**Hand-over after the visit: climbing camera crawler**

The customer inspects stainless dryers, storage tanks, and now and then aluminium skins and glass. Today they put up scaffolding to look at a weld. They want a tethered, tracked camera crawler that climbs smooth walls and undersides. We expect to sell 40 a year.

- **Getting in:** it goes through a 450 mm round manway and is no longer than 450 mm. One person lifts it, so 10 kg at most.
- **Where it works:** vessels from 1.2 m inside diameter, with weld beads up to 2 mm high. Walls are wet, at 5 to 45 °C. It must not scratch polished steel.
- **Work:** at least 10 m a minute, with 5 kg of test gear at the nose that needs power and data.
- **Picture:** HD with at least 20x optical zoom and its own light. It looks 130° to each side, 60° up and 40° down without turning the vehicle.
- **Supply:** their umbilical gives 36 V DC and 200 W, Ethernet and a stop loop, on a MIL-DTL-26482 plug, shell 12-10 with ten 7.5 A contacts. It hangs from the safety rope.
- **Safety:** a power cut must not drop it. If it does fall, the rope catches it with 410 N.
- **Service:** their crew repairs it on site with hex keys and a small tool roll.

**Cost:** about €9,000 to make, with no large outlay before the first sale.

**Who makes it:** an ordinary builder of small special machines. It has plastics and metal workshops, printers and assembly benches, and buys from foundries, moulders, sheet-metal firms, rubber firms, board assemblers and catalogue houses.

**Design reasoning**

## What the wall asks

At the limits the crawler weighs 10 kg and carries 5 kg, so it hangs with 15 × 9.81 = 147 N. On a vertical wall, friction alone carries that. With a friction of 0.3, the tracks must be pressed on with about 490 N just to hold still. Underneath a roof the same force must exceed the weight and stop the nose from peeling off. All of it has to run on 200 W.

## Gripping what no magnet holds

| Question | Option | At the brief's limits | Result |
|---|---|---|---|
| Grip | Magnets | No hold on aluminium or glass, nor on common stainless | Out |
| | Fan under a skirt | 516 N on 365 × 209 mm needs 6.8 kPa; a 1 mm gap all round leaks 0.07 m³/s, or 0.5 kW | Out |
| | Sliding suction pads | A small pump suffices once they seal | Chosen |
| Pads | One large | One weld can lose all the grip | Out |
| | Four, in two rows | One row can leak while the other still presses with 258 N | Chosen |
| Pressing pads down | Crank of 12.5 mm | 153 N × 12.5 mm = 1.9 N m at mid-stroke | Out |
| | Spiral cam | 0.77 N m | Chosen |
| Lid | Moulded | A €20,000 mould is €500 a lid in the first year | Out |
| | Milled from plate | No tooling | Chosen |

## Pads pull, springs set the force

The pads are 104 mm across and stand on a 112 mm square. They seal on a ring of 82 mm mean diameter, so each pulls with 0.05 MPa × 5,281 mm² = 264 N at 50 kPa.

That pull doesn't load the belts directly. A spring lifts each pad's stem and so draws the hull to the wall. Its rate is 2.8 N/mm. Compressed from 89 to 43 mm, it gives 129 N, and the four give 516 N. The rest of the pull keeps the lips shut.

In a 1.2 m vessel the belts' outer edges bridge the wall, which lies up to 21.4 mm lower under the pads, less what the edges give. Each stem therefore moves 21 mm down, and 4 mm up for driving on a floor. At full reach a spring gives 188 N, so the vacuum goes to 65 kPa and 343 N.

The lips slide on PTFE. Outside the sealing ring they rise by 3 mm, to ride over beads.

## Starting and keeping the vacuum

A pump of 11 l/min can't pull a lifted pad down, so a servo's cam presses it flat and then swings clear. The cam's lead falls from 5.9 to 4.1 mm a radian as the spring stiffens: 118 N × 5.9 mm = 0.70 N m with the pad lifted, and 188 N × 4.1 mm = 0.77 N m at full reach. The servo is rated at 0.8 and peaks at 4.1, which leaves room for friction in so short a stroke. Two bearings carry the cam, so the servo only turns it.

Each pad has its own valve, sensor and check valve with a 0.7 mm orifice. One open pad therefore can't take the whole pump. Without power the valves rest open to the pads, and the check valves hold the vacuum only until leaks end it. The pump passes water.

## Two belts and their drag

Four pads press on the wall with 4 × (264 − 129) = 540 N. With PTFE at a friction of 0.1, that drags with 54 N. Climbing takes 147 + 54 = 201 N. Each motor is rated for 8.7 N m at the pulley, which is 195 N at 44.6 mm radius, or 390 N for both.

A ratio of 113 gives 200 mm/s. The brakes hold 0.06 × 113 = 6.8 N m each, against 147/2 × 0.0446 = 3.3.

Motors along the hull would need right-angle gears. Set crosswise, each unit reaches 94 mm inward, which leaves 21 mm between them in the 209 mm hull.

The hub runs in its own two bearings between a 4 mm inner and a 3 mm outer plate, so belt pull stays off the gearhead. An eccentric under the idler tensions the belt. Three wheels a side press the lower run about 5 mm below the pulleys.

## A head that clears the lid

A bought 30x zoom block, 50 × 60 × 92 mm, sets the head's size. Finned wings beside it cool four lamps. The head weighs about 1 kg and stands 64 mm from the tilt axis: 9.81 N × 0.064 m = 0.63 N m, against the same servo's 0.8. Six axes share one servo family. The pan servo drives through a tongue, and separate bearings take the side loads.

## Box, lid and rope

The hull is folded from one sheet. The HDPE lid grows much more than the hull, so its shoulder screws, 4 mm thick, stand in 5.2 mm holes and let it slide. The rope's arm is bolted through the lid to an aluminium plate that also takes the sockets' screws.

| Pieces | Material | Process, and what it asks |
|---|---|---|
| Hull | Aluminium 5052-H32, 2 mm | Laser and fold; holes that must line up are drilled afterwards |
| Rim, deck, track plates, connector plate | Aluminium 6061-T6 | Laser, then drill, tap or countersink; flat shapes |
| Drive hubs, axles, pan shaft, cams | Aluminium 7075-T6 | Turn or mill; bearing seats in one chucking where they must align |
| Lid, arm, covers, pulleys, wheels | HDPE | Mill or turn from stock; corners rounded for the cutter |
| Pads and facings | NBR on PTFE | Press in a simple mould onto a turned ring |
| Stems | Stainless steel 304 | Turn from thick tube |
| Head shell, yoke, face plate | Aluminium 6061-T6, black | Mill, anodise |
| Pad guides, pedestal, rear cap | Acetal | Turn or mill |

## Leads, assembly and service

The supply draws 200/36 = 5.6 A through two contacts a pole. The head's cable hangs in a loop that takes up pan and tilt. Leads to the lid have slack, so it can stand open.

The hull gets its pump, valves and power board first, then the tracks. Pulleys and belt slide on together, because the belt's rib can't climb a pulley. Pads, deck, lid and head follow. With a side cover off, one screw frees the belt's tension. A pad comes off from below with its nut, by a pin spanner.

## Check against the brief

| Target | Verdict |
|---|---|
| 450 mm manway | Met: the end view fits a 396 mm circle, which leaves room for the taller hull |
| 450 mm long | Met: 402 mm over the belts |
| 10 kg | To be weighed; the aim is 8 kg, the estimate 9 before the taller hull, the larger pads, the stronger springs and servos, and the battery that the rows below call for; whether these fit in the last 1 kg is to be worked out before release |
| 1.2 m vessels | Reach met when heading round; heading along, 21 mm suffice only if the belts' edges give 0.4, and the longer stroke below removes that doubt; sealing there, with the wall sloping about 5° under the pads, is to be tested. **Missed on the diagonal**, which needs about 39 mm of reach; it turns freely from about 1.9 m. The stems must move 39 mm down instead of 21, with springs and cams to suit and a taller hull. Sealing is to be tested there too: pads up to 83 mm off the lowest line meet a slope of 8° |
| 2 mm beads | To be tested. With one row open, climbing needs a friction of (147 + 27)/258 = 0.67: **missed** at the 0.3 reckoned with above. **Missed overhead** with full payload: the rear row holds 258 × 0.019 = 5 N m about the rear wheels, against about 19, and after tipping onto the rear pulleys 23, against about 30. Each spring must press with at least 174/(2 × 0.3) = 290 N, and with more if the wet test finds less grip. That gives 52 N m about the pulleys but only 11 about the wheels, so the rear wheels must also stand at least 20 mm further back, and be smaller to clear the pulleys. At 39 mm of reach each spring gives 290 + 39 × 2.8 = 399 N, against a pad's 343, so it takes stronger cam servos and larger pads, which the belts let grow only lengthwise. Beads are to be crossed square on: at 45° the pads follow each other by 79 mm, less than their ring's 82, and three can open at once. The customer must be asked whether that will do; if not, the pads must stand over 82 × √2 = 116 mm apart, and more once they are larger |
| Climbing with 5 kg | Force met; needs a friction of 201/516 = 0.39, to be tested wet. **Missed** at 0.3, where the belts grip with only 155 N; the springs that the beads call for cure this too. Overhead on all four pads: met, with 516 × 0.075 = 39 N m about the rear wheels, against about 19 |
| 10 m/min | Met: 12 |
| Payload's power and data | Met: socket in the front wall |
| Zoom, HD, light | Met: 30x, 1080p, four lamps |
| View | Met: 150° each side, 70° up, 50° down; the tail clears the lid by 11 mm at 60° up, but by only 0.5 mm at 70°. The cable's loop is to be tested at the ends of travel |
| 36 V, 200 W, plug | Met: four contacts for the supply, four for Ethernet and two for the stop loop make the ten; climbing takes 201 N × 0.2 m/s = 40 W at the belts, by estimate 70 W at the motors, and 45 W for pump, controls, camera and lamps, which leaves about 85 W for the test gear |
| Power cut | Brakes met. **Missed** for the grip: leaks will end the vacuum, so a small battery must keep the pump and its controls running until the rope has the weight. How long the vacuum lasts by itself is to be tested; the test sets the battery's size, and the 10 kg must include it |
| Rope, 410 N | To be pull-tested; shear behind the eye is 410/(2 × 5.5 × 34) = 1.1 MPa |
| Wet, 5 to 45 °C | Sealing to be tested; **missed** at the lid's corner screws: over 200 mm and 20 K, HDPE outgrows the hull by about 0.6 mm, which is all their play, so with drilling errors they need slots |
| No scratches | To be tested with grit; rubber, PTFE and HDPE touch the wall |
| Site repair | Met: hex keys and a pin spanner for covers, belts and pads |
| €9,000 | Not costed; the folded hull, the milled lid and the shared servos serve it, while the larger pads, the stronger cam servos and the battery add to it. The only mould is the pads' simple one |

The model that follows still lacks the longer stroke with the cams and taller hull that it needs, the larger pads with their stronger springs and cam servos, the rear wheels further back, and the pump's battery. All of these hold up its release, because without them the crawler can come off the wall. The lid's slots aren't drawn yet either.

design.py (build123d, millimetres) builds the pieces and their assembly, and ends with product, the parts list, where each made piece names the folder of its shop programs. Its other words: bodies: what moves as one, the first standing still; joins: how the copies of a body hold; joints: a tree, each at 0 in the pose drawn; stops: copies that meet at the end of a range; couples: gears, screws, belts and cables; followers: pushed along until they touch; rolls: how it runs on the floor; springs: their two ends; cables: drawn only; order: each copy with the way it comes from, and how far; show: about six seconds of the product at work; along: threaded on before the wire is fixed; carries: the load of its use; yearly: how many are made in a year; spec: the ratings, loads, sizes and flows of such a product; drives: what moves each axis; tools: tool points with their payload; unit: two parts of one bought reducer or screw. Part 1 of 4:

FILE: design.py
"""Tethered suction crawler with a pan-tilt zoom camera. It faces -y; +x is its left side."""

import math
from functools import cache
from typing import NamedTuple

from build123d import *


X, Y, Z = Vector(1, 0, 0), Vector(0, 1, 0), Vector(0, 0, 1)
SIDES = (1, -1)  # left, right
ORIGIN = ((0, 0),)
PITCH = {2: 0.4, 2.5: 0.45, 3: 0.5, 4: 0.7, 5: 0.8, 6: 1, 8: 1.25, 10: 1.5}
CLEAR = {2: 2.4, 2.5: 2.9, 3: 3.4, 4: 4.5, 5: 5.5, 6: 6.6}
SINK = 2.24  # ISO 10642 head, in diameters


class Holes(NamedTuple):
    """Like holes: their mouths, the way in, and what a drill, tap or countersink leaves."""

    at: list
    along: Vector
    d: float
    depth: float
    thread: float = 0
    pitch: float = 0
    sink: float = 0
    through: bool = True


def plain(at, along, d, depth, through=True):
    return Holes(at, along, d, depth, through=through)


def tapped(at, along, m, length, through=False, pitch=None):
    pitch = pitch or PITCH[m]
    return Holes(at, along, m, length if through else length + 2 * pitch, length, pitch, through=through)


def sunk(at, along, m, depth):
    return Holes(at, along, CLEAR[m], depth, sink=SINK * m)


def level(points, z):
    return [(x, y, z) for x, y in points]


def corners(dx, dy, x=0, y=0):
    return [(x + i * dx, y + j * dy) for j in (-1, 1) for i in SIDES]


def circle_of(d, count, start=0):
    return [polar(d / 2, start + k * 360 / count) for k in range(count)]


def polar(r, angle):
    return (r * math.cos(math.radians(angle)), r * math.sin(math.radians(angle)))


def rod(d, z0, z1, at=ORIGIN, on=Plane.XY, mode=Mode.ADD):
    with Locations(on.offset(z0)), Locations(*at):
        Cylinder(d / 2, z1 - z0, align=(Align.CENTER, Align.CENTER, Align.MIN), mode=mode)


def bore(d, z0, z1, at=ORIGIN, on=Plane.XY):
    rod(d, z0, z1, at, on, Mode.SUBTRACT)


def block(x0, x1, y0, y1, z0, z1, mode=Mode.ADD):
    with Locations((x0, y0, z0)):
        Box(x1 - x0, y1 - y0, z1 - z0, align=Align.MIN, mode=mode)


def slab(sketch, z0, z1, on=Plane.XY, mode=Mode.ADD):
    extrude(on.offset(z0) * sketch, z1 - z0, dir=on.z_dir, mode=mode)


def pocket(sketch, z0, z1, on=Plane.XY):
    slab(sketch, z0, z1, on, Mode.SUBTRACT)


def drill(*patterns):
    for h in patterns:
        with Locations(*[Plane(p, z_dir=h.along) for p in h.at]):
            deep = dict(align=(Align.CENTER, Align.CENTER, Align.MIN), mode=Mode.SUBTRACT)
            Cylinder(h.d / 2, h.thread or h.depth, **deep)
            if 0 < h.thread < h.depth:
                Cylinder((h.d - h.pitch) / 2, h.depth, **deep)
            if h.sink:
                Cone(h.sink / 2, h.d / 2, (h.sink - h.d) / 2, **deep)


def turned(*outline, mode=Mode.ADD):
    """A body of revolution about z from (diameter, z) corners."""
    revolve(Plane.XZ * shape(*[(d / 2, z) for d, z in outline]), Axis.Z, mode=mode)


def shape(*outline):
    """A polygon whose corners are (x, y) or (x, y, radius)."""
    with BuildSketch(mode=Mode.PRIVATE) as s:
        Polygon(*[p[:2] for p in outline], align=None)
        for x, y, r in (p for p in outline if len(p) == 3):
            fillet(s.vertices().sort_by_distance((x, y, 0))[0], r)
    return s.sketch


def panel(x0, x1, y0, y1, r):
    return shape((x0, y0, r), (x1, y0, r), (x1, y1, r), (x0, y1, r))


def both_sides(*half):
    """The corners of an outline from those on its +x side."""
    return [*half, *[(-p[0], *p[1:]) for p in reversed(half)]]


def wrap(circles, out=0):
    """The outline of a band round (x, y, radius) circles, counter-clockwise."""
    turns = leaving(circles)
    with BuildSketch(mode=Mode.PRIVATE) as s:
        with BuildLine():
            for k, (x, y, r) in enumerate(circles):
                arc = CenterArc((x, y), r + out, turns[k - 1], (turns[k] - turns[k - 1]) % 360)
                x, y, r = circles[(k + 1) % len(circles)]
                Line(arc @ 1, Vector(x, y) + Vector(polar(r + out, turns[k])))
        make_face()
    return s.sketch


def leaving(circles):
    """The angle at which such a band leaves each circle."""
    pairs = zip(circles, circles[1:] + circles[:1])
    return [math.degrees(math.atan2(b[1] - a[1], b[0] - a[0]) - math.acos((a[2] - b[2]) / math.dist(a[:2], b[:2]))) for a, b in pairs]


def rim_at(part, z):
    return part.edges().filter_by_position(Axis.Z, z - 0.01, z + 0.01)


# ---- Main sizes ----
HALF_W, FRONT, REAR = 104.5, -168, 197  # hull and lid
BELLY, HULL_H, SHEET = 30, 74, 2
FLOOR, HULL_TOP = BELLY + SHEET, BELLY + HULL_H
LID_H, SHELF_H = 40, 23
LID_TOP = HULL_TOP + LID_H
AXLE_Z, AXLE_Y = 54, 152.5  # pulleys
PAN_Y, NECK_Z = -128, 161
TILT_H, LENS_H = 35.25, 64  # pedestal to tilt axis to lens axis
PAN, TILT = 22, 8

# ---- Smart servo, 28.5 x 46.5 x 34; z is its output axis, 0 its front face ----
SERVO_W, SERVO_D, SERVO_TOP = 28.5, 34, 11.25
HORN_D, HORN_H, HORN_PCD = 20.5, 2, 16
SERVO_FRONT_HOLES = [(x, y) for x in (-11, 11) for y in (8, -32)]
SERVO_FOOT_HOLES = corners(8, 6, 0, -SERVO_D / 2)  # x and z
SERVO_SIDE_HOLES = corners(12, 6, -16, -SERVO_D / 2)  # y and z


# ---- Hull; z = 0 is its belly ----
BEND_R, TAB_X, TAB_Z, TAB_GAP = 2, 92, 5, 0.15  # the side walls' tabs lie behind the end walls
END_HALF, END_ROOT = HALF_W - SHEET, HALF_W - TAB_Z  # half the width of an end wall, and of its bend
SIDE_FRONT, SIDE_REAR = (y + s * (2 * SHEET + BEND_R + TAB_GAP) for y, s in ((FRONT, 1), (REAR, -1)))
SEAM_H = 20  # the centre mark on the front wall
EDGE_BREAK = 0.3  # on the cut edges of hull and track plates
RIM_T, GASKET_T, GASKET_GAP = 6, 3, 2  # the lid stops on the walls and squeezes the sponge by a third
RIM_Z = HULL_TOP - GASKET_GAP - RIM_T
RIM_BOLTS, RIM_REAR_BOLTS = [-151, -41, 70, 180], [-25, 25]
PAYLOAD_SOCKET, PAYLOAD_BOLTS = (81, FRONT, 87), [(s * 9, -150) for s in SIDES]
PAD_X, PILLAR_X, PILLAR_Y = 56, 46, 20  # a pillar stands before and behind each pad's stem
PADS = corners(PAD_X, 56, 0, 6)
PILLARS = [(math.copysign(PILLAR_X, x), y + s * PILLAR_Y) for x, y in PADS for s in SIDES]
POWER_AT, POWER_BOLTS = (0, 48), corners(31, 75)
PUMP_AT, PUMP_BOLTS = (0, -82), corners(26, 10)
MANIFOLD_AT, MANIFOLD_BOLTS = (0, -127), [(s * 7, 5) for s in SIDES]
MODULES, MODULE_BOLTS = [(64, 72), (-64, 72), (0, 72)], [(-16, -10), (16, 10)]  # x and z of two motor controllers and the switch
FRAME_BOLTS = [(x, y) for x in (-78, 8, 94) for y in (-8, 26)]  # along the hull and above the pulleys' axes
MOTOR_WAY, GUIDE_SPIGOT, STANDOFF_D, CLINCH_D = 43.5, 14, 4.2, 5.4


def moved_to(at, points):
    return [(at[0] + x, at[1] + y) for x, y in points]


CORNER_SCREWS = {way: [(s * 98.5, y, z - BELLY) for s in SIDES for z in (39.5, 59.5, 79.5)] for y, way in ((FRONT, 1), (REAR, -1))}
CUT_HOLES = [  # cut in the flat
    plain(level(PAYLOAD_BOLTS, 0), Z, CLEAR[4], SHEET),
    plain(level(PILLARS + moved_to(PUMP_AT, PUMP_BOLTS) + moved_to(MANIFOLD_AT, MANIFOLD_BOLTS), 0), Z, CLEAR[3], SHEET),
    plain([(*PAYLOAD_SOCKET[:2], PAYLOAD_SOCKET[2] - BELLY)], Y, 11.2, SHEET),
    plain([(x, REAR, z - BELLY) for at in MODULES for x, z in moved_to(at, MODULE_BOLTS)], -Y, CLEAR[3], SHEET),
]
RIM_SCREWS = [
    *[sunk([(s * HALF_W, y, RIM_Z + RIM_T / 2 - BELLY) for y in RIM_BOLTS], -s * X, 2, SHEET) for s in SIDES],
    sunk([(x, REAR, RIM_Z + RIM_T / 2 - BELLY) for x in RIM_REAR_BOLTS], -Y, 2, SHEET),
]
CLINCH_HOLES = {s: plain([(s * HALF_W, y, AXLE_Z + z - BELLY) for y, z in FRAME_BOLTS], -s * X, CLINCH_D, SHEET) for s in SIDES}
JIG_HOLES = [  # drilled after bending
    *[sunk(at, way * Y, 2, SHEET)._replace(through=False) for way, at in CORNER_SCREWS.items()],
    *[tapped([(x, y + way * (SHEET + TAB_GAP), z) for x, y, z in at], way * Y, 2, SHEET, through=True) for way, at in CORNER_SCREWS.items()],
    *RIM_SCREWS,
    *CLINCH_HOLES.values(),
    *[plain([(s * HALF_W, AXLE_Y, AXLE_Z - BELLY)], -s * X, MOTOR_WAY, SHEET + BEND_R) for s in SIDES],
    plain(level(PADS, 0), Z, GUIDE_SPIGOT, SHEET),
    plain(level(moved_to(POWER_AT, POWER_BOLTS), 0), Z, STANDOFF_D, SHEET),
]


def channel(a, b, h):
    """The section of a sheet bent up at a and at b."""
    t, r = SHEET, BEND_R
    return shape((a, h), (a, 0, r + t), (b, 0, r + t), (b, h), (b - t, h), (b - t, t, r), (a + t, t, r), (a + t, h))


def corner_tab(side, y, way):
    t, r = SHEET, BEND_R
    outline = [(HALF_W, -0.5), (HALF_W, r + t, r + t), (TAB_X, r + t), (TAB_X, r), (HALF_W - t, r, r), (HALF_W - t, -0.5)]
    return shape(*[(side * p[0], y + way * p[1], *p[2:]) for p in outline])


def end_wall(y, way):
    """Its plan, with the outer edges broken."""
    return shape(*both_sides((END_HALF - EDGE_BREAK, y), (END_HALF, y + way * EDGE_BREAK), (END_HALF, y + way * SHEET)))


def make_hull():
    with BuildPart() as p:
        slab(channel(-HALF_W, HALF_W, HULL_H), -SIDE_REAR, -SIDE_FRONT, Plane.XZ)
        slab(channel(FRONT, REAR, HULL_H), -END_ROOT, END_ROOT, Plane.YZ)
        slab(end_wall(FRONT, 1), TAB_Z, HULL_H)
        slab(end_wall(REAR, -1), TAB_Z, HULL_H)
        for s in SIDES:
            slab(corner_tab(s, SIDE_FRONT, -1), TAB_Z, HULL_H)
            slab(corner_tab(s, SIDE_REAR, 1), TAB_Z, HULL_H)
        block(-0.15, 0.15, FRONT, FRONT + 0.3, TAB_Z, SEAM_H, Mode.SUBTRACT)
        drill(*CUT_HOLES, *JIG_HOLES)
    return p.part


def corner_seal():
    """Sealant fills each corner relief and is struck off flush with the bends, so that it buries their cut edges."""
    with BuildPart() as p:
        block(0, TAB_Z, 0, SIDE_FRONT - FRONT, 0, TAB_Z)
        fillet(p.edges().sort_by_distance((0, 0, 0))[:3], BEND_R + SHEET)
    return p.part


CORNER_SEALS = [Location(Plane((s * HALF_W, y, 0), *((Z, -s * X) if s == way else (-s * X, Z)))) for y, way in ((FRONT, 1), (REAR, -1)) for s in SIDES]
MID_Y = (FRONT + REAR) / 2
LID_BOLTS = [*corners(HALF_W - 7.5, REAR - MID_Y - 7.5, 0, MID_Y), *corners(35, REAR - MID_Y - 6.5, 0, MID_Y), (HALF_W - 6.5, MID_Y), (6.5 - HALF_W, MID_Y)]
RIM_W, RIM_HALF = 6.4, HALF_W - SHEET - 0.1
RIM_HOLES = [
    tapped(level(LID_BOLTS, RIM_T), -Z, 3, RIM_T, through=True),
    *[tapped([(s * RIM_HALF, y, RIM_T / 2) for y in RIM_BOLTS], -s * X, 2, RIM_W, through=True) for s in SIDES],
    tapped([(x, REAR - SHEET - 0.1, RIM_T / 2) for x in RIM_REAR_BOLTS], -Y, 2, RIM_W, through=True),
]
SHOULDER_D, SHOULDER_L = 4, 16  # the lid screws tighten on their shoulders against the rim, so they bend nothing


def with_bosses(outline, boss, r):
    """A room that leaves a boss round each lid screw."""
    with BuildSketch() as s:
        add(outline)
        with Locations(*LID_BOLTS):
            Circle(boss, mode=Mode.SUBTRACT)
        fillet([v for v in s.vertices() if any(abs(math.dist((v.X, v.Y), at) - boss) < 0.01 for at in LID_BOLTS)], r)
    return s.sketch


def rim_outline():
    y0, y1, step = FRONT + SHEET + 0.1, REAR - SHEET - 0.1, SHEET + 2 * TAB_GAP
    with BuildSketch() as s:
        add(shape(*both_sides((TAB_X - 4, y0), (TAB_X - 1, y0 + step), (RIM_HALF, y0 + step, 2.5), (RIM_HALF, y1 - step, 2.5), (TAB_X - 1, y1 - step), (TAB_X - 4, y1))))
        add(with_bosses(shape(*both_sides((RIM_HALF - RIM_W, y0 + RIM_W), (RIM_HALF - RIM_W, y1 - RIM_W))), 6, 6), mode=Mode.SUBTRACT)
    return s.sketch


def make_rim():
    with BuildPart() as p:
        slab(rim_outline(), 0, RIM_T)
        drill(*RIM_HOLES)
    return p.part


def make_lid_gasket():
    with BuildPart() as p:
        slab(rim_outline(), 0, GASKET_T)
        bore(SHOULDER_D + 0.1, 0, GASKET_T, LID_BOLTS)
    return p.part


PAYLOAD_H = 11
PAYLOAD_HOLES = [tapped(level(PAYLOAD_BOLTS, PAYLOAD_H), -Z, 4, PAYLOAD_H, through=True), tapped([(0, -150, PAYLOAD_H)], -Z, 6, PAYLOAD_H, through=True)]


def payload_outline():
    return panel(-16, 16, -162, -137, 2)


def make_payload_block():
    """The foot that a front payload is screwed to."""
    with BuildPart() as p:
        slab(payload_outline(), 0, PAYLOAD_H)
        chamfer(rim_at(p, 0), 1)
        drill(*PAYLOAD_HOLES)
    return p.part


# ---- Track frames: x runs rearward, y up from the pulleys' axes, z out from the hull ----
INNER_T, OUTER_T, COVER_T = 4, 3, 4.5
BELT_W, BELT_Z = 50, 5
BELT_MID, OUTER_Z = BELT_Z + BELT_W / 2, BELT_Z + BELT_W
COVER_Z, COVER_R, COVER_CHAMFER = OUTER_Z + OUTER_T, 38, 2.5
SPACERS = [(x, y) for x in (-93, 107) for y in (-27, 27)]
SPACER_SPIGOT = (6, 1.5)  # diameter and length: the spacers line the two plates up
WHEELS, WHEEL_D, WHEEL_W = [(x, -27) for x in (-65, 8, 81)], 39, 30
ECCENTRIC, LOCK_R, LOCK_SWING = 2, 10.5, 60  # the idler swings 1.7 each way on an eccentric, which a screw in a slot locks
IDLER_PIVOT, DRIVE, IDLER_LOCK = (-AXLE_Y, -ECCENTRIC), (AXLE_Y, 0), (-AXLE_Y, -ECCENTRIC - LOCK_R)
IDLER_AXLE_D = 8
CUP_BOLTS, GEAR_BOLTS, PULLEY_BOLTS = circle_of(52, 4), circle_of(35, 4, 45), circle_of(34, 4, 45)
CUP_PILOT, GEAR_PILOT, GEAR_PILOT_H = 24, 28, 2
TEETH, BELT_TEETH = 28, 89  # T10
PULLEY_D, TOOTH_H, BELT_BACK, TREAD = 87.26, 2.5, 2, 3
GUIDE_W, GUIDE_H = 8, 5  # K8 rib
BELT_LOOP = [(*DRIVE, 43.65), (-AXLE_Y, 0, 43.65), (*WHEELS[0], WHEEL_D / 2 + TOOTH_H), (*WHEELS[-1], WHEEL_D / 2 + TOOTH_H)]
PITCH_LINE = 0.9  # above the belt's land


def about_drive(points):
    return [(x + AXLE_Y, y) for x, y in points]


def belt_runs():
    """Arcs and straights of the belt, from the middle of its wrap on the drive pulley: (length, start, angle, radius)."""
    turns, runs = leaving(BELT_LOOP), []
    for k, (x, y, r) in enumerate(BELT_LOOP):
        start, after = turns[k - 1] if k else 0, BELT_LOOP[(k + 1) % len(BELT_LOOP)]
        runs.append((math.radians((turns[k] - start) % 360) * (r + PITCH_LINE), Vector(x, y), start, r))
        runs.append((math.sqrt(math.dist((x, y), after[:2]) ** 2 - (r - after[2]) ** 2), Vector(x, y) + Vector(polar(r, turns[k])), turns[k], 0))
    x, y, r = BELT_LOOP[0]
    return [*runs, (math.radians(-turns[-1] % 360) * (r + PITCH_LINE), Vector(x, y), turns[-1], r)]


@cache
def belt_teeth():
    """Each tooth's root on the belt's land, and the angle of the outward normal there."""
    runs, teeth = belt_runs(), []
    for k in range(BELT_TEETH):
        way = k * sum(run[0] for run in runs) / BELT_TEETH
        for length, start, angle, r in runs:
            if way <= length:
                angle += math.degrees(way / (r + PITCH_LINE)) if r else 0
                teeth.append((start + Vector(polar(r, angle) if r else polar(way, angle + 90)), angle))
                break
            way -= length
    return teeth


IDLER_PHASE = min(belt_teeth(), key=lambda tooth: tooth[0].X)[1]


def belt():
    with BuildSketch() as side:
        add(wrap(BELT_LOOP, BELT_BACK))
        add(wrap(BELT_LOOP), mode=Mode.SUBTRACT)
        with Locations(*[Location(at, angle) for at, angle in belt_teeth()]):
            Polygon((0.5, -2.83), (0.5, 2.83), (-TOOTH_H, 1.75), (-TOOTH_H, -1.75), align=None)
    with BuildPart() as p:
        slab(side.sketch, -BELT_W / 2, BELT_W / 2)
        slab(wrap(BELT_LOOP, 1) - wrap(BELT_LOOP, -GUIDE_H), -GUIDE_W / 2, GUIDE_W / 2)
    return p.part


def tread():
    with BuildPart() as p:
        slab(wrap(BELT_LOOP, BELT_BACK + TREAD) - wrap(BELT_LOOP, BELT_BACK), -BELT_W / 2, BELT_W / 2)
    return p.part


INNER_HOLES = [
    sunk(level(SPACERS, 0), Z, 3, INNER_T),
    sunk(level(about_drive(CUP_BOLTS), 0), Z, 3, INNER_T),
    sunk(level([*WHEELS, IDLER_PIVOT], 0), Z, 4, INNER_T),
    sunk(level(about_drive(GEAR_BOLTS), INNER_T), -Z, 4, INNER_T),
]
OUTER_HOLES = [sunk(level(WHEELS + about_drive(CUP_BOLTS), OUTER_T), -Z, 3, OUTER_T), plain(level([IDLER_PIVOT], OUTER_T), -Z, IDLER_AXLE_D, OUTER_T)]
INNER_SEATS = plain(level(SPACERS, INNER_T), -Z, SPACER_SPIGOT[0], SPACER_SPIGOT[1] + 0.2, through=False)
OUTER_SEATS = plain(level(SPACERS, OUTER_T), -Z, SPACER_SPIGOT[0], OUTER_T)
TOOLING_HOLES = [(x, y) for x in (-93, 113) for y in (-12, 12)]  # they hold the outer plate down on the mill
LOCK_POCKET = (8.6, 2.5)  # in the back of the cover, over the lock screw: width and depth
COVER_BAY = 2
COVER_HOLES = [sunk(level(SPACERS, COVER_T), -Z, 3, COVER_T), sunk(level([IDLER_PIVOT], COVER_T), -Z, 4, COVER_T)]


def inner_plate_windows():
    with BuildSketch() as s:
        for x0, x1, y0, y1 in ((-142, -87, -12, 10), (-69, -1, -19, 28), (17, 85, -19, 28), (102, 119, -19, 19)):
            add(panel(x0, x1, y0, y1, 7))
    return s.sketch


def inner_plate_outline():
    with BuildSketch() as s:
        add(shape((-163, -11, 6), (-122, -22, 10), (-102, -35, 10), (AXLE_Y, -35), (AXLE_Y, 35), (-102, 35, 20), (-163, 9, 6)))
        with Locations(DRIVE):
            Circle(35)
        add(inner_plate_windows(), mode=Mode.SUBTRACT)
        with Locations(*FRAME_BOLTS):
            Circle(CLEAR[4] / 2, mode=Mode.SUBTRACT)
    return s.sketch


def make_left_inner_plate():
    with BuildPart() as p:
        slab(inner_plate_outline(), 0, INNER_T)
        bore(CUP_PILOT, 0, INNER_T, [DRIVE])
        bore(GEAR_PILOT, 0, GEAR_PILOT_H, [DRIVE])
        drill(*INNER_HOLES, INNER_SEATS)
    return p.part


def mirrored(part):
    with BuildPart() as p:
        add(mirror(part, Plane.XZ, mode=Mode.PRIVATE))
    return p.part


def make_right_inner_plate():
    return mirrored(make_left_inner_plate())


def lock_slot(width):
    with BuildSketch() as s:
        SlotArc(CenterArc(IDLER_PIVOT, LOCK_R, -90 - LOCK_SWING, 2 * LOCK_SWING, mode=Mode.PRIVATE), width)
    return s.sketch


def outer_plate_outline():
    with BuildSketch() as s:
        add(wrap([(*DRIVE, COVER_R), (-AXLE_Y - 2, 0, COVER_R)]))
        for x0, x1, y0, y1 in ((-184, -168, -15, 15), (-137, -101, -31, 31), (-85, 4, -19, 31), (12, 99, -19, 31)):
            add(panel(x0, x1, y0, y1, 7), mode=Mode.SUBTRACT)
        with Locations(*about_drive(circle_of(50, 4, 45))):
            Circle(7, mode=Mode.SUBTRACT)
        with Locations(*TOOLING_HOLES):
            Circle(CLEAR[4] / 2, mode=Mode.SUBTRACT)
        add(lock_slot(CLEAR[4]), mode=Mode.SUBTRACT)
    return s.sketch


def make_left_outer_plate():
    with BuildPart() as p:
        slab(outer_plate_outline(), 0, OUTER_T)
        bore(CUP_PILOT, 0, OUTER_T, [DRIVE])
        drill(*OUTER_HOLES, OUTER_SEATS)
    return p.part


def make_right_outer_plate():
    return mirrored(make_left_outer_plate())


def cover_outline():
    return wrap([(*DRIVE, COVER_R), (-AXLE_Y, 0, COVER_R)])


def cover_bays():
    with BuildSketch() as s:
        for x0, x1 in ((-135, -102), (-84, 3), (13, 98), (116, 170)):
            add(panel(x0, x1, -27, 27, 8))
    return s.sketch


def make_left_cover():
    with BuildPart() as p:
        slab(cover_outline(), 0, COVER_T)
        chamfer(rim_at(p, COVER_T), COVER_CHAMFER)
        pocket(cover_bays(), 0, COVER_BAY)
        pocket(lock_slot(LOCK_POCKET[0]), 0, LOCK_POCKET[1])
        drill(*COVER_HOLES)
    return p.part


def make_right_cover():
    return mirrored(make_left_cover())


SHOE_T, LOBE_R, LOBE_LOW = 5, 130, -46
SHOE_HOLES = plain(level([*WHEELS, SPACERS[0]], SHOE_T), -Z, 8.1, SHOE_T)


def shoe_outline():
    with BuildSketch() as s:
        with Locations(*[(x, LOBE_LOW + LOBE_R) for x, _ in WHEELS[:2]]):
            Circle(LOBE_R)
        add(shape((0, -36), (92, -36), (92, 0), (0, 0)))
        add(shape((-104, -50), (92, -50), (92, -17), (-104, -17)), mode=Mode.INTERSECT)
        fillet(s.vertices(), 5)
    return s.sketch


def make_belt_shoe():
    """Backs the belt's outer edge where a curved wall bears on it."""
    with BuildPart() as p:
        slab(shoe_outline(), 0, SHOE_T)
        drill(SHOE_HOLES)
    return p.part


# Pulleys and wheels are centred on z = 0, the middle of the belt.
PULLEY_HALF, GROOVE_HALF, GROOVE_D, RIM_BORE = 24.5, 4.5, 76, 69
GAP_HALF, GAP_DEPTH, GAP_FLANK = 3.3, 3.1, 25
GAP_R = 2.1  # the cutter rounds the tooth gaps
WEB = (-4, 5)
HUB_D = 23
PULLEY_RIM = [(PULLEY_D, -PULLEY_HALF), (PULLEY_D, -GROOVE_HALF), (GROOVE_D, -GROOVE_HALF), (GROOVE_D, GROOVE_HALF), (PULLEY_D, GROOVE_HALF), (PULLEY_D, PULLEY_HALF)]
MOUTH_D, MOUTH_Z = 73, 9  # clear of the guide groove the rim is thinner
PULLEY_MOUTH = [(RIM_BORE, MOUTH_Z - 2), (MOUTH_D, MOUTH_Z), (MOUTH_D, PULLEY_HALF)]
DRIVE_PULLEY_BORE = [*[(d, -z) for d, z in reversed(PULLEY_MOUTH)], (RIM_BORE, WEB[0]), (HUB_D + 1, WEB[0]), (HUB_D, WEB[0] + 0.5), (HUB_D, WEB[1]), (RIM_BORE, WEB[1]), *PULLEY_MOUTH]
DRIVE_PULLEY_HOLES = plain(level(PULLEY_BOLTS, WEB[1]), -Z, CLEAR[4], WEB[1] - WEB[0])
IDLER_SEATS, IDLER_BOSS, IDLER_FLOOR, BOSS_TOP = (-16, 11), 35, -22.5, 18.5
IDLER_BORE = [  # two 6902, which the shoulders and the eccentric keep in
    (29, -PULLEY_HALF), (27.91, -24), (27.91, IDLER_SEATS[0]), (25, IDLER_SEATS[0]), (25, IDLER_SEATS[1]), (27.91, IDLER_SEATS[1]),
    (27.91, BOSS_TOP - 0.5), (29, BOSS_TOP), (MOUTH_D, BOSS_TOP), (MOUTH_D, PULLEY_HALF),
]


def tooth_gap():
    slope, root, top = math.tan(math.radians(GAP_FLANK)), PULLEY_D / 2 - GAP_DEPTH, PULLEY_D / 2 + 1
    return shape((root, GAP_DEPTH * slope - GAP_HALF, GAP_R), (top, -GAP_HALF - slope), (top, GAP_HALF + slope), (root, GAP_HALF - GAP_DEPTH * slope, GAP_R))


def tooth_gaps():
    with BuildSketch() as s:
        with PolarLocations(0, TEETH):
            add(tooth_gap())
    return s.sketch


def make_drive_pulley():
    with BuildPart() as p:
        turned(*PULLEY_RIM, *reversed(DRIVE_PULLEY_BORE))
        pocket(tooth_gaps(), -PULLEY_HALF, PULLEY_HALF)
        drill(DRIVE_PULLEY_HOLES)
    return p.part


IDLER_RIBS, RIB_T, RIB_R = 5, 3, 5.5  # they lead the belt's pull from the rim to both bearings


def idler_hollow(d):
    with BuildSketch() as s:
        Circle(d / 2)
        Circle(IDLER_BOSS / 2, mode=Mode.SUBTRACT)
    return s.sketch


def idler_bays():
    with BuildSketch() as s:
        add(idler_hollow(RIM_BORE))
        with PolarLocations(RIM_BORE / 2, IDLER_RIBS):
            Rectangle(RIM_BORE, RIB_T, mode=Mode.SUBTRACT)
        fillet(s.vertices(), RIB_R)
    return s.sketch


def make_idler_pulley():
    with BuildPart() as p:
        turned(*PULLEY_RIM, *reversed(IDLER_BORE))
        pocket(tooth_gaps(), -PULLEY_HALF, PULLEY_HALF)
        pocket(idler_hollow(MOUTH_D), MOUTH_Z, BOSS_TOP)
        pocket(idler_bays(), IDLER_FLOOR, MOUTH_Z)
    return p.part


# Drive hub, bearing cups, axles and spacers
CUP_FLANGE, CUP_H, CUP_SEAT, SEAL_Z = 6, 13, 6, 1.5
CUP_OUTSIDE = [(CUP_PILOT - 1, -1.5), (CUP_PILOT - 0.04, -1), (CUP_PILOT - 0.04, 0), (61, 0), (61, CUP_FLANGE), (38, CUP_FLANGE), (38, CUP_H)]
CUP_BORE = [(21, -1.5), (21, SEAL_Z), (28, SEAL_Z), (28, CUP_SEAT - 0.5), (28.6, CUP_SEAT), (31.98, CUP_SEAT), (31.98, CUP_H - 0.5), (33, CUP_H)]  # lip seal 20 x 28 x 4, bearing 6804
CUP_HOLES = tapped(level(CUP_BOLTS, CUP_FLANGE), -Z, 3, CUP_FLANGE, through=True)
HUB_FLANGE = (19, BELT_MID + WEB[0])
HUB_FLOAT, HUB_SEAT = 0.3, 19.98  # it slides into both bearings, with end float; retaining compound holds the inner one
HUB_ENDS, HUB_SHOULDERS, KEY_END = (5, OUTER_Z - CUP_SEAT), (INNER_T + CUP_H, OUTER_Z - CUP_H - HUB_FLOAT), 28
HUB_OUTSIDE = [
    (18.6, HUB_ENDS[0]), (HUB_SEAT, HUB_ENDS[0] + 1.2), (HUB_SEAT, HUB_SHOULDERS[0]), (HUB_D, HUB_SHOULDERS[0]), (HUB_D, HUB_FLANGE[0]), (44, HUB_FLANGE[0]), (44, HUB_FLANGE[1]),
    (HUB_D - 0.05, HUB_FLANGE[1]), (HUB_D - 0.05, HUB_SHOULDERS[1]), (HUB_SEAT, HUB_SHOULDERS[1]), (HUB_SEAT, HUB_ENDS[1] - 0.5), (19, HUB_ENDS[1]),
]
HUB_PLUG, HUB_PLAY = (16, 5), 0.05  # a core plug shuts the bore behind the key; the play on the gearhead's shaft takes up what is out of line
HUB_PLUG_Z, HUB_RELIEF = KEY_END + HUB_PLUG[1], 16.4  # the plug stops on the bore's floor, where it swells no bearing seat
HUB_BORE = [
    (13, HUB_ENDS[0]), (12 + HUB_PLAY, HUB_ENDS[0] + 0.5), (12 + HUB_PLAY, KEY_END), (HUB_PLUG[0], KEY_END), (HUB_PLUG[0], HUB_PLUG_Z + 0.5),
    (HUB_RELIEF, HUB_PLUG_Z + 1.2), (HUB_RELIEF, HUB_ENDS[1] - 0.4), (HUB_RELIEF + 0.8, HUB_ENDS[1]),
]
KEY_W, KEYWAY_TO = 4, 7.8  # DIN 6885
HUB_HOLES = tapped(level(PULLEY_BOLTS, HUB_FLANGE[1]), -Z, 4, HUB_FLANGE[1] - HUB_FLANGE[0], through=True)


def ring_of(outside, inside, *holes):
    """A turned piece from its two profiles, both in rising z."""
    with BuildPart() as p:
        turned(*outside, *reversed(inside or [(0, outside[0][1]), (0, outside[-1][1])]))
        drill(*holes)
    return p.part


def cup_outline():
    return shape(*[(*at, 5) for at in circle_of(64, 4)])


def make_bearing_cup():
    with BuildPart() as p:
        turned(*CUP_OUTSIDE, *reversed(CUP_BORE))
        slab(cup_outline(), -2, CUP_H, mode=Mode.INTERSECT)
        drill(CUP_HOLES)
    return p.part


def make_drive_hub():
    with BuildPart() as p:
        turned(*HUB_OUTSIDE, *reversed(HUB_BORE))
        block(0, KEYWAY_TO, -KEY_W / 2, KEY_W / 2, HUB_ENDS[0], KEY_END, Mode.SUBTRACT)
        drill(HUB_HOLES)
    return p.part


def end_threads(m0, m1, length, end=OUTER_Z):
    return [tapped(level(ORIGIN, INNER_T), Z, m0, length), tapped(level(ORIGIN, end), -Z, m1, length)]


IDLER_RINGS = (BELT_MID + IDLER_SEATS[0] - 7, BELT_MID + IDLER_SEATS[1])
IDLER_END, LOCK_T = IDLER_RINGS[1] + 7, 5
IDLER_AXLE = [(7.3, INNER_T), (IDLER_AXLE_D - 0.05, INNER_T + 0.3), (IDLER_AXLE_D - 0.05, COVER_Z - 0.5), (7, COVER_Z)]
IDLER_AXLE_HOLES = end_threads(4, 4, 10, COVER_Z)
TENSIONER = [(14, INNER_T + 0.3), (14.99, INNER_T + 0.8), (14.99, IDLER_END), (18, IDLER_END), (18, OUTER_Z - LOCK_T), (34, OUTER_Z - LOCK_T), (34, OUTER_Z)]
TENSIONER_BORE = plain([(0, -ECCENTRIC, OUTER_Z)], -Z, IDLER_AXLE_D, OUTER_Z - TENSIONER[0][1])
TENSIONER_LOCK = tapped([(0, IDLER_LOCK[1], OUTER_Z)], -Z, 4, LOCK_T, through=True)
IDLER_SPACER = tuple([(d, INNER_T), (d, IDLER_RINGS[0])] for d in (18, 14.96))  # pressed on the eccentric
IDLER_SLEEVE = tuple([(d, IDLER_RINGS[0] + 7), (d, IDLER_RINGS[1])] for d in (18, 15.1))
WHEEL_RINGS = (BELT_MID - WHEEL_W / 2, BELT_MID + WHEEL_W / 2 - 5)
WHEEL_AXLE = [(10, INNER_T), (10, WHEEL_RINGS[0]), (7.99, WHEEL_RINGS[0]), (7.99, OUTER_Z - 0.5), (7, OUTER_Z)]
WHEEL_AXLE_HOLES = end_threads(4, 3, 8)
WHEEL_SPACER = tuple([(d, WHEEL_RINGS[1] + 5), (d, OUTER_Z - SHOE_T)] for d in (10.5, 8.1))
SLEEVE_ENDS, SLEEVE_COLLAR = (WHEEL_RINGS[0] + 5, WHEEL_RINGS[1]), (BELT_MID - 4, BELT_MID + 4)  # the collar centres it in the wheel, so that the axle finds it
WHEEL_SLEEVE = (
    [(10.5, SLEEVE_ENDS[0]), (10.5, SLEEVE_COLLAR[0]), *[(13.6, z) for z in SLEEVE_COLLAR], (10.5, SLEEVE_COLLAR[1]), (10.5, SLEEVE_ENDS[1])],
    [(8.2, z) for z in SLEEVE_ENDS],
)
SPACER_ENDS, SPACER_FIT = (INNER_T - SPACER_SPIGOT[1], OUTER_Z + SPACER_SPIGOT[1]), SPACER_SPIGOT[0] - 0.02
FRAME_SPACER = [
    (SPACER_FIT - 0.6, SPACER_ENDS[0]), (SPACER_FIT, SPACER_ENDS[0] + 0.3), (SPACER_FIT, INNER_T), (8, INNER_T),
    (8, OUTER_Z), (SPACER_FIT, OUTER_Z), (SPACER_FIT, SPACER_ENDS[1] - 0.3), (SPACER_FIT - 0.6, SPACER_ENDS[1]),
]
FRAME_SPACER_HOLES = [tapped(level(ORIGIN, z), s * Z, 3, 10) for z, s in zip(SPACER_ENDS, SIDES)]
WHEEL_OUTSIDE = [(WHEEL_D - 1, -15), (WHEEL_D, -14.5), (WHEEL_D, -GROOVE_HALF), (33, -GROOVE_HALF), (33, GROOVE_HALF), (WHEEL_D, GROOVE_HALF), (WHEEL_D, 14.5), (WHEEL_D - 1, 15)]
WHEEL_BORE = [(16.8, -15), (15.91, -14.6), (15.91, -10), (14, -10), (14, 10), (15.91, 10), (15.91, 14.6), (16.8, 15)]  # two 688, which axle and spacer keep in


def make_idler_axle():
    return ring_of(IDLER_AXLE, None, *IDLER_AXLE_HOLES)


def make_belt_tensioner():
    """The eccentric under the idler's bearings; with the cover off, a key in its lock screw swings it."""
    return ring_of(TENSIONER, None, TENSIONER_BORE, TENSIONER_LOCK)


def make_idler_spacer():
    return ring_of(*IDLER_SPACER)


def make_idler_sleeve():
    return ring_of(*IDLER_SLEEVE)


def make_wheel_sleeve():
    return ring_of(*WHEEL_SLEEVE)


def make_wheel_axle():
    return ring_of(WHEEL_AXLE, None, *WHEEL_AXLE_HOLES)


def make_wheel_spacer():
    return ring_of(*WHEEL_SPACER)


def make_frame_spacer():
    return ring_of(FRAME_SPACER, None, *FRAME_SPACER_HOLES)


def make_road_wheel():
    return ring_of(WHEEL_OUTSIDE, WHEEL_BORE)


# ---- Suction units; z = 0 is a flat wall. All of them ----
LIFT, REACH = 4, 21  # in a vessel 1.2 m across, the wall under a pad's inner lip lies 21.4 below the belts' edges, which give 2
PILLAR_D, PILLAR_H, DECK_T = 6, 60, 2.5
DECK_Z = FLOOR + PILLAR_H
# The springs press the belts on the wall with 4 x 130 N. A pad pulls with 264 N at -50 kPa; at full reach its spring has 188 N, and it pulls with 343 N at -65 kPa.
SPRING_Z, SPRING_FITTED, SPRING_FREE, SPRING_D, SPRING_WIRE, SPRING_COILS = FLOOR + 1.5, 43, 89, 33, 2.5, 5
SPRING_PILOT = SPRING_D - 2 * SPRING_WIRE - 0.4
STEM_D, STEM_BORE, PAD_HUB_Z, PAD_HUB_TOP = 7.92, 3, 9.5, 18
# The lip slides on a ring of PTFE, whose etched back bonds to it in the mould. Outside the lip both turn up at 20 degrees, and ride over laps and welds.
PAD_D, LIP, PAD_RISE, FACING_T, NUT_D = 104, (76, 88), 3, 0.5, 14
SOLE = [(LIP[0], 0), (LIP[1], 0), (PAD_D, PAD_RISE)]
PAD = [(NUT_D + 0.2, 5.5), (34, 5.5), *SOLE, (PAD_D - 0.2, PAD_RISE + 1.2), (LIP[1], 2.5), (LIP[0], 3.5), (34, 9.5), (NUT_D + 0.2, 9.5)]  # the nut squeezes its middle by 0.5
NUT_ENDS, STRAINER = (4, 15), (12, 1.5)  # the strainer keeps grit out of the valves, and comes off with the nut
NUT_THREAD = NUT_ENDS[0] + STRAINER[1] + 1
PAD_NUT = (
    [(23, NUT_ENDS[0]), (24, NUT_ENDS[0] + 0.5), (24, NUT_ENDS[0] + 2), (NUT_D, NUT_ENDS[0] + 2), (NUT_D, NUT_ENDS[1])],
    [(STRAINER[0], NUT_ENDS[0]), (STRAINER[0], NUT_THREAD - 1), (10, NUT_THREAD - 1), (10, NUT_THREAD), (6, NUT_THREAD), (6, NUT_ENDS[1])],
)
PAD_NUT_HOLES = plain(level(circle_of(19, 2), NUT_ENDS[0]), Z, 2.5, 2)  # for a pin spanner
PAD_HUB = ([(31, PAD_HUB_Z), (32, PAD_HUB_Z + 0.5), (32, PAD_HUB_TOP - 1), (30, PAD_HUB_TOP)], [(NUT_D + 0.1, PAD_HUB_Z), (NUT_D + 0.1, NUT_ENDS[1]), (6.1, NUT_ENDS[1]), (6.1, PAD_HUB_TOP)])
CAP_SEAT = SPRING_Z + SPRING_FITTED
CAP_Z, CAP_FLANGE, CAP_BAR, PORT_Z = CAP_SEAT - 3, CAP_SEAT + 2, 87, 83
STEM_ENDS = (NUT_THREAD, CAP_Z + 8)
THREAD_ENDS = (NUT_ENDS[1] + 1.5, CAP_Z + 1.5)
STEM = [(4.8, STEM_ENDS[0]), (6, STEM_ENDS[0] + 0.6), (6, PAD_HUB_TOP), (STEM_D, PAD_HUB_TOP), (STEM_D, CAP_Z - 0.4), (7.2, CAP_Z), (6, CAP_Z), (6, STEM_ENDS[1] - 0.6), (4.8, STEM_ENDS[1])]
GUIDE_ENDS = (PAD_HUB_TOP + LIFT, CAP_Z - REACH)  # they stop the stroke
GUIDE = [
    (GUIDE_SPIGOT - 1, GUIDE_ENDS[0]), (GUIDE_SPIGOT + 0.1, GUIDE_ENDS[0] + 1), (GUIDE_SPIGOT + 0.1, FLOOR), (SPRING_D, FLOOR), (SPRING_D, SPRING_Z),
    (SPRING_PILOT, SPRING_Z), (SPRING_PILOT, SPRING_Z + 3), (14, SPRING_Z + 3), (14, GUIDE_ENDS[1]),
]
GUIDE_GROOVE = (13.4, BELLY - 1.1, BELLY)  # DIN 471 circlip
WIPER_GROOVE = (10.5, 32, 34)  # O-ring 8 x 1.5
GUIDE_RELIEF = (8.4, BELLY - 3, FLOOR)  # the bore clears the stem where the press fit in the hull closes it

# A spiral cam presses each stem down by a roller. Its lead falls as the spring's force grows, so that the servo gives about 0.75 N m all the way.
CAM_Z, CAM_OFFSET, SERVO_X = DECK_Z + DECK_T + SERVO_W / 2, 5, 35
ROLLER_D, ROLLER_W, ROLLER_DROP = 10, 6, 13.5  # on a flat wall its axis lies so far below the cam's
CAM_LEADS, CAM_STEP, CAM_ARCS, CAM_BASE = (5.9, 4.1), 28, 11, 4.2  # mm a radian at start and end; the arcs' angle and number, and the first one's radius
ROLLER_Z, POST, POST_HALF = CAM_Z - ROLLER_DROP, (ROLLER_W / 2 + 0.5, 11), 5.5  # the cap's post carries the roller's stud and the hose port
CAP_TOP = ROLLER_Z + POST_HALF
CAP_THREAD = [tapped([(0, 0, CAP_Z)], Z, 6, 9), plain([(0, 0, CAP_Z)], Z, 6.2, 2, through=False)]
CAP_PORT = [tapped([(POST[1], 0, PORT_Z)], -X, 5, 5.5), plain([(POST[1], 0, PORT_Z)], -X, 2.5, POST[1], through=False)]
STUD_HOLE = tapped([(POST[1], 0, ROLLER_Z)], -X, 5, POST[1] - POST[0], through=True)


def slide_bore(outside, d=8):
    return [(d, outside[0][1]), (d, outside[-1][1])]


def groove(d, z0, z1, to):
    turned((d, z0), (to, z0), (to, z1), (d, z1), mode=Mode.SUBTRACT)


def make_pad():
    with BuildPart() as p:
        turned(*PAD)
    return p.part


def make_pad_facing():
    with BuildPart() as p:
        turned(*SOLE, *[(d, z + FACING_T) for d, z in reversed(SOLE)])
    return p.part


def make_pad_nut():
    return ring_of(*PAD_NUT, PAD_NUT_HOLES)


def make_pad_hub():
    return ring_of(*PAD_HUB)


def make_stem():
    return ring_of(STEM, slide_bore(STEM, STEM_BORE))


def make_pad_guide():
    with BuildPart() as p:
        turned(*GUIDE, *reversed(slide_bore(GUIDE)))
        groove(*GUIDE_RELIEF, 6)
        groove(*WIPER_GROOVE, 6)
        groove(*GUIDE_GROOVE, 16)
    return p.part


def make_pad_spring():
    """The room that its coils take when fitted."""
    return ring_of([(SPRING_D, 0), (SPRING_D, SPRING_FITTED)], [(SPRING_D - 2 * SPRING_WIRE, z) for z in (0, SPRING_FITTED)])


def cap_flange():
    """The spring's seat, with a fork that runs on a pillar and keeps the stem from turning."""
    fork = Vector(PILLAR_X - PAD_X, PILLAR_Y)
    with BuildSketch() as s:
        add(wrap([(0, 0, SPRING_D / 2), (fork.X, fork.Y, PILLAR_D)]))
        SlotCenterPoint(fork + 4.5 * fork.normalized(), fork - 0.3 * fork.normalized(), PILLAR_D + 0.1, mode=Mode.SUBTRACT)
    return s.sketch


def cap_bar(x0):
    return panel(x0, POST[1], -POST_HALF, POST_HALF, 1)


def make_stem_cap():
    with BuildPart() as p:
        rod(SPRING_PILOT, CAP_Z, CAP_SEAT)
        slab(cap_flange(), CAP_SEAT, CAP_FLANGE)
        slab(cap_bar(-POST_HALF), CAP_FLANGE, CAP_BAR)
        slab(cap_bar(POST[0]), CAP_BAR, CAP_TOP)
        drill(*CAP_THREAD, *CAP_PORT, STUD_HOLE)
    return p.part


# Coupler, bearing block and cam: z runs out from the horn's face. Two 688 carry the cam, and the servo only turns it.
DOG_D, DOG_T, DOG_W, DOG_BOLTS = 22, 3, 4, circle_of(HORN_PCD, 4, 45)
DOG_HOLES = sunk(level(DOG_BOLTS, DOG_T), -Z, 2, DOG_T)
CAM_BLOCK, BLOCK_HALF, CAM_SEAT, CAM_WAY = (3.5, 14.5), 11, 15.99, 14
CAM_RINGS = (CAM_BLOCK[1] - 10, CAM_BLOCK[1] - 5)
CAM_BLOCK_HOLES = tapped([(s * 7.5, -SERVO_W / 2, sum(CAM_BLOCK) / 2) for s in SIDES], Y, 3, 6.5)
CAM_T, CAM_SHAFT, CAM_HUB, CAM_WINDOW = 5, 7.98, 10, (-15, 2, 7)
CAM_FACE = PAD_X - SERVO_X - HORN_H - CAM_T / 2


@cache
def cam_arcs():
    """The spiral, as a thread unwinds from a polygon: each arc's centre, radius, and first and last angle."""
    first, last = CAM_LEADS
    pegs = [Vector(polar(first + (last - first) * k / (CAM_ARCS - 1), k * CAM_STEP)) for k in range(-1, CAM_ARCS + 1)]
    arcs, r = [], CAM_BASE
    for before, peg, after in zip(pegs, pegs[1:], pegs[2:]):
        arcs.append((peg, r, heading(before - peg), heading(peg - after)))
        r += (after - peg).length
    return arcs


def heading(v):
    return math.degrees(math.atan2(v.Y, v.X))


def cam_turn(lift):
    """How far the cam has turned when it holds the pad at this height."""
    roller = Vector(CAM_OFFSET, lift - ROLLER_DROP)
    for k, (peg, r, _, end) in enumerate(cam_arcs()):
        if (peg + Vector(polar(r + ROLLER_D / 2, end))).length >= roller.length:
            swing = math.acos((peg.length ** 2 + roller.length ** 2 - (r + ROLLER_D / 2) ** 2) / (2 * peg.length * roller.length))
            return k * CAM_STEP - math.degrees(swing) - heading(roller)


def cam_outline():
    with BuildSketch() as s:
        with BuildLine():
            arcs = [CenterArc(peg, r, start, (end - start) % 360) for peg, r, start, end in cam_arcs()]
            step = Line(arcs[-1] @ 1, arcs[0] @ 0)
        make_face()
        for end, r in ((0, 1), (1, 2.5)):
            fillet(s.vertices().sort_by_distance(step @ end)[0], r)
    return s.sketch


def dog_slot():
    with BuildSketch() as s:
        SlotOverall(CAM_SHAFT + DOG_W, DOG_W + 0.04)
    return s.sketch


def make_cam_coupler():
    with BuildPart() as p:
        rod(DOG_D, 0, DOG_T)
        pocket(dog_slot(), 0, DOG_T)
        drill(DOG_HOLES)
    return p.part


def cam_block_outline():
    return shape(*both_sides((BLOCK_HALF, -SERVO_W / 2), (BLOCK_HALF, BLOCK_HALF, BLOCK_HALF - 1)))


def make_cam_block():
    with BuildPart() as p:
        slab(cam_block_outline(), *CAM_BLOCK)
        turned((0, CAM_BLOCK[0]), (CAM_WAY, CAM_BLOCK[0]), (CAM_WAY, CAM_RINGS[0]), (CAM_SEAT, CAM_RINGS[0]), (CAM_SEAT, CAM_BLOCK[1] - 0.3), (CAM_SEAT + 0.6, CAM_BLOCK[1]), (0, CAM_BLOCK[1]), mode=Mode.SUBTRACT)
        drill(CAM_BLOCK_HOLES)
    return p.part


def make_priming_cam():
    with BuildPart() as p:
        slab(cam_outline(), CAM_FACE, CAM_FACE + CAM_T)
        bore(2 * CAM_WINDOW[2], CAM_FACE, CAM_FACE + CAM_T, [CAM_WINDOW[:2]])
        rod(CAM_HUB, CAM_BLOCK[1], CAM_FACE)
        rod(CAM_SHAFT, 0.3, CAM_BLOCK[1])
        for y in (DOG_W / 2, -DOG_W / 2 - 3):
            block(-5, 5, y, y + 3, 0, CAM_BLOCK[0], Mode.SUBTRACT)
    return p.part


def outward(y):
    return 1 if y > PADS[0][1] else -1


CAM_AXES = [(math.copysign(SERVO_X, x), y - math.copysign(CAM_OFFSET, x)) for x, y in PADS]
DECK_SERVO_BOLTS = [(x + math.copysign(z, -x), y - outward(pad[1]) * along) for (x, y), pad in zip(CAM_AXES, PADS) for along, z in SERVO_SIDE_HOLES]
DECK_BLOCK_BOLTS = [(x + math.copysign(HORN_H + z, x), y + across) for x, y in CAM_AXES for across, _, z in CAM_BLOCK_HOLES.at]
CONTROL_AT, CONTROL_BOLTS = (0, 6), corners(46, 28)
DECK_HOLES = plain(level(moved_to(CONTROL_AT, CONTROL_BOLTS), DECK_T), -Z, STANDOFF_D, DECK_T)

def deck_outline():
    half = SERVO_X + HORN_H + CAM_BLOCK[1]
    with BuildSketch() as s:
        add(shape(*both_sides((29, -88, 4), (half, -75, 4), (half, 87, 4), (29, 100, 4))))
        for window in ((-38, 38, -24, 38), (-8, 8, -80, -34), (-8, 8, 48, 92)):
            add(panel(*window, 6), mode=Mode.SUBTRACT)
        for d, at in ((CLEAR[3], PILLARS + DECK_BLOCK_BOLTS), (CLEAR[2.5], DECK_SERVO_BOLTS)):
            with Locations(*at):
                Circle(d / 2, mode=Mode.SUBTRACT)
    return s.sketch


def make_deck():
    with BuildPart() as p:
        slab(deck_outline(), 0, DECK_T)
        drill(DECK_HOLES)
    return p.part


# Each pad has a branch: its hose ends on a 3/2 valve in front, its sensor sits behind, and a check valve with a 0.7 orifice, screwed in from the top, leads down to the pump's gallery.
# An open pad draws 3.7 l/min through its orifice, which leaves -53 kPa for the others until its valve shuts it off. Without power the valves stay open and the check valves hold.
MANIFOLD_HALF, MANIFOLD_D, MANIFOLD_H, GALLERY_Z, BRANCH_Z = 46, 16, 26, 5, 15
BRANCHES, CHECK_Z, SADDLE_W, SADDLE_Z, ORIFICE = [37, -37, 20, -20], 8.5, 26, 10, 0.7
MANIFOLD_HOLES = {
    "top": [
        plain([(x, 0, MANIFOLD_H) for x in BRANCHES], -Z, 2.5, MANIFOLD_H - GALLERY_Z, through=False),
        plain([(x, 0, MANIFOLD_H) for x in BRANCHES], -Z, 4, MANIFOLD_H - CHECK_Z, through=False),
        tapped([(x, 0, MANIFOLD_H) for x in BRANCHES], -Z, 5, 6),
        plain(level(MANIFOLD_BOLTS, SADDLE_Z), -Z, CLEAR[3], SADDLE_Z),
    ],
    **{way: [tapped([(x, -s * MANIFOLD_D / 2, BRANCH_Z) for x in BRANCHES], s * Y, 5, 5)] for way, s in (("front", 1), ("rear", -1))},
    **{way: [plain([(s * MANIFOLD_HALF, 0, GALLERY_Z)], -s * X, 3.5, MANIFOLD_HALF + 0.5, through=False), tapped([(s * MANIFOLD_HALF, 0, GALLERY_Z)], -s * X, 5, 5)] for way, s in (("left", 1), ("right", -1))},
}


def manifold_outline():
    return panel(-MANIFOLD_HALF, MANIFOLD_HALF, -MANIFOLD_D / 2, MANIFOLD_D / 2, 1)


def make_manifold():
    with BuildPart() as p:
        slab(manifold_outline(), 0, MANIFOLD_H)
        block(-SADDLE_W / 2, SADDLE_W / 2, -MANIFOLD_D, MANIFOLD_D, SADDLE_Z, MANIFOLD_H, Mode.SUBTRACT)
        drill(*[h for holes in MANIFOLD_HOLES.values() for h in holes])
    return p.part


# ---- Lid; z = 0 is its underside ----
LID_CORNER, LID_CHAMFER, LID_WALL, LID_SKIN, SHELF_SKIN, LID_RELIEF = 3, 6, 7, 6, 4, 3
NOSE_ROUND, NOSE_FILLET, NOSE_FRONT, NOSE_HALF, STEP_Y = 8, 5, -158, 80, -66
SEAT_Z, SEAT_D, SEAT_MOUTH = 35.5, 68, 48  # the pedestal turns in this recess
PAN_BOSS_Z, PAN_WAY = 26, 45
LEAD_IN_ANGLE, LEAD_IN_L, LEAD_IN_ROUNDS = 15, 2, (0.3, 2)  # ISO 3601-2: it eases the pan housing's greased O-ring into the bore
LID_SCREW_Z, LID_SCREW_BORE, LID_SCREW_HOLE = SHOULDER_L - GASKET_GAP, 8.6, 5.2  # the lid slides under the heads as it grows 0.6 between 25 and 45 degrees
UMBILICAL, CAMERA_SOCKET, EXHAUST, CLAMP = (10, 5), (33, 45), (54, -24), (33, -28)
CHANNEL, CLAMP_BOLTS = (7, 4, 34), [(s * 8, 0) for s in SIDES]  # the head's cable lies in a channel: width, depth, length
UMBILICAL_PITCH, SOCKET_PITCH = 10.3, 7.5  # half the pitch of their flange holes; MIL-DTL-26482 shell 12
UMBILICAL_BOLTS, SOCKET_BOLTS = corners(UMBILICAL_PITCH, UMBILICAL_PITCH, *UMBILICAL), corners(SOCKET_PITCH, SOCKET_PITCH, *CAMERA_SOCKET)
ARM_BOLTS = [(0, 34), (0, 49), (0, 167)]
HOUSING_D, HOUSING_BOLTS = 63, corners(23, 13)
CAM_BAY = (PAD_X - 7, PAD_X + 7, CAM_AXES[0][1] - 15, CAM_AXES[0][1] + 15)  # the front left cam's tip swings through it
LID_BAYS = [(-90, -17, -58, 40), (-90, -17, 46, 181), (14, 90, 76, 181), (65, 90, -52, 36), (50, 90, 42, 70), (20, 63, -84, -53), (-67, 14, -84, -64), CAM_BAY]
UMBILICAL_BARREL = 17.5  # MIL-DTL-26482 shell 12
ARM_SEALS = plain(level(ARM_BOLTS, LID_H), -Z, 14, 1.15, through=False)  # O-rings 11 x 1.5 under the arm's feet
LID_WAYS = [(UMBILICAL, UMBILICAL_BARREL + 0.5), (CAMERA_SOCKET, 13)]
LID_HOLES = [
    plain(level(LID_BOLTS, 0), Z, LID_SCREW_HOLE, LID_SCREW_Z),
    plain(level(UMBILICAL_BOLTS + SOCKET_BOLTS, LID_H - LID_SKIN), Z, CLEAR[2.5], LID_SKIN),
    plain(level(ARM_BOLTS, LID_H - LID_SKIN), Z, CLEAR[6], LID_SKIN),
    *[plain(level([at], LID_H - LID_SKIN), Z, d, LID_SKIN) for at, d in LID_WAYS],
    plain(level([EXHAUST], LID_H - LID_SKIN), Z, 8.2, LID_SKIN),
    tapped(level(moved_to(CLAMP, CLAMP_BOLTS), LID_H - LID_SKIN), Z, 2.5, LID_SKIN, through=True),
]
SEAT_HOLES = sunk(level(moved_to((0, PAN_Y), HOUSING_BOLTS), SEAT_Z), -Z, 3, SEAT_Z - PAN_BOSS_Z)


def seat_outline():
    with BuildSketch() as s:
        with Locations((0, PAN_Y)):
            Circle(SEAT_D / 2)
        add(shape(*both_sides((SEAT_MOUTH / 2, FRONT - 20), (SEAT_MOUTH / 2, PAN_Y))))
    return s.sketch


def channel_outline():
    with BuildSketch() as s:
        with Locations(CLAMP):
            SlotCenterToCenter(CHANNEL[2], CHANNEL[0], rotation=90)
    return s.sketch


def lid_outline():
    return panel(-HALF_W, HALF_W, FRONT, REAR, LID_CORNER)


def raised_outline():
    """The high part of the lid, running out past its sides and rear."""
    return shape(*both_sides((NOSE_HALF, NOSE_FRONT, 56), (NOSE_HALF, STEP_Y, 20), (HALF_W + 20, STEP_Y), (HALF_W + 20, REAR + 20)))


@cache
def lid_rooms():
    """The pockets under the lid, each with the height of its ceiling."""
    x, y0, y1, step = HALF_W - LID_WALL, FRONT + LID_WALL, REAR - LID_WALL, STEP_Y + LID_WALL
    nose = [(NOSE_HALF - 12, PAN_Y + 37, 6.5), (NOSE_HALF - 12, step, 20), (x, step, 6.5), (x, y1)]
    return [
        (with_bosses(shape(*both_sides((x, y0), (x, y1))), 6, 6.5), SHELF_H - SHELF_SKIN),
        (panel(-HOUSING_D / 2 - 1, HOUSING_D / 2 + 1, PAN_Y - 24, PAN_Y + 44, 6.5), PAN_BOSS_Z),
        (with_bosses(shape(*both_sides(*nose)), 6, 6.5), LID_H - LID_SKIN),
        *[(panel(*sorted((s * 39, s * 60)), PAN_Y - 4, PAN_Y + 30, 6.5), LID_H - LID_SKIN) for s in SIDES],
        *[(panel(*bay, 6.5), LID_H - LID_RELIEF) for bay in LID_BAYS],
    ]


def chamfered_block(top, size):
    """The lid's rectangle up to top, with its upper edges bevelled."""
    with BuildPart(mode=Mode.PRIVATE) as p:
        block(-HALF_W, HALF_W, FRONT, REAR, 0, top)
        chamfer(rim_at(p, top), size)
    return p.part


SHELF_END, SHELF_CUTTER = STEP_Y - 8.5, 16  # the shelf's chamfer runs out in the cutter's cone


def shelf_chamfer():
    low, r = SHELF_H - LID_CHAMFER - 0.5, SHELF_CUTTER / 2
    with BuildPart(mode=Mode.PRIVATE) as p:
        block(-HALF_W - 1, HALF_W + 1, FRONT - 1, SHELF_END, low, low + r)
        add(chamfered_block(low + r, r - 0.5), mode=Mode.SUBTRACT)
        with Locations(*[(s * (HALF_W + 0.5), SHELF_END, low) for s in SIDES]):
            Cone(0, r, r, align=(Align.CENTER, Align.CENTER, Align.MIN))
        rod(2 * r, low + r, LID_H, [(s * (HALF_W + 0.5), SHELF_END) for s in SIDES])
    return p.part
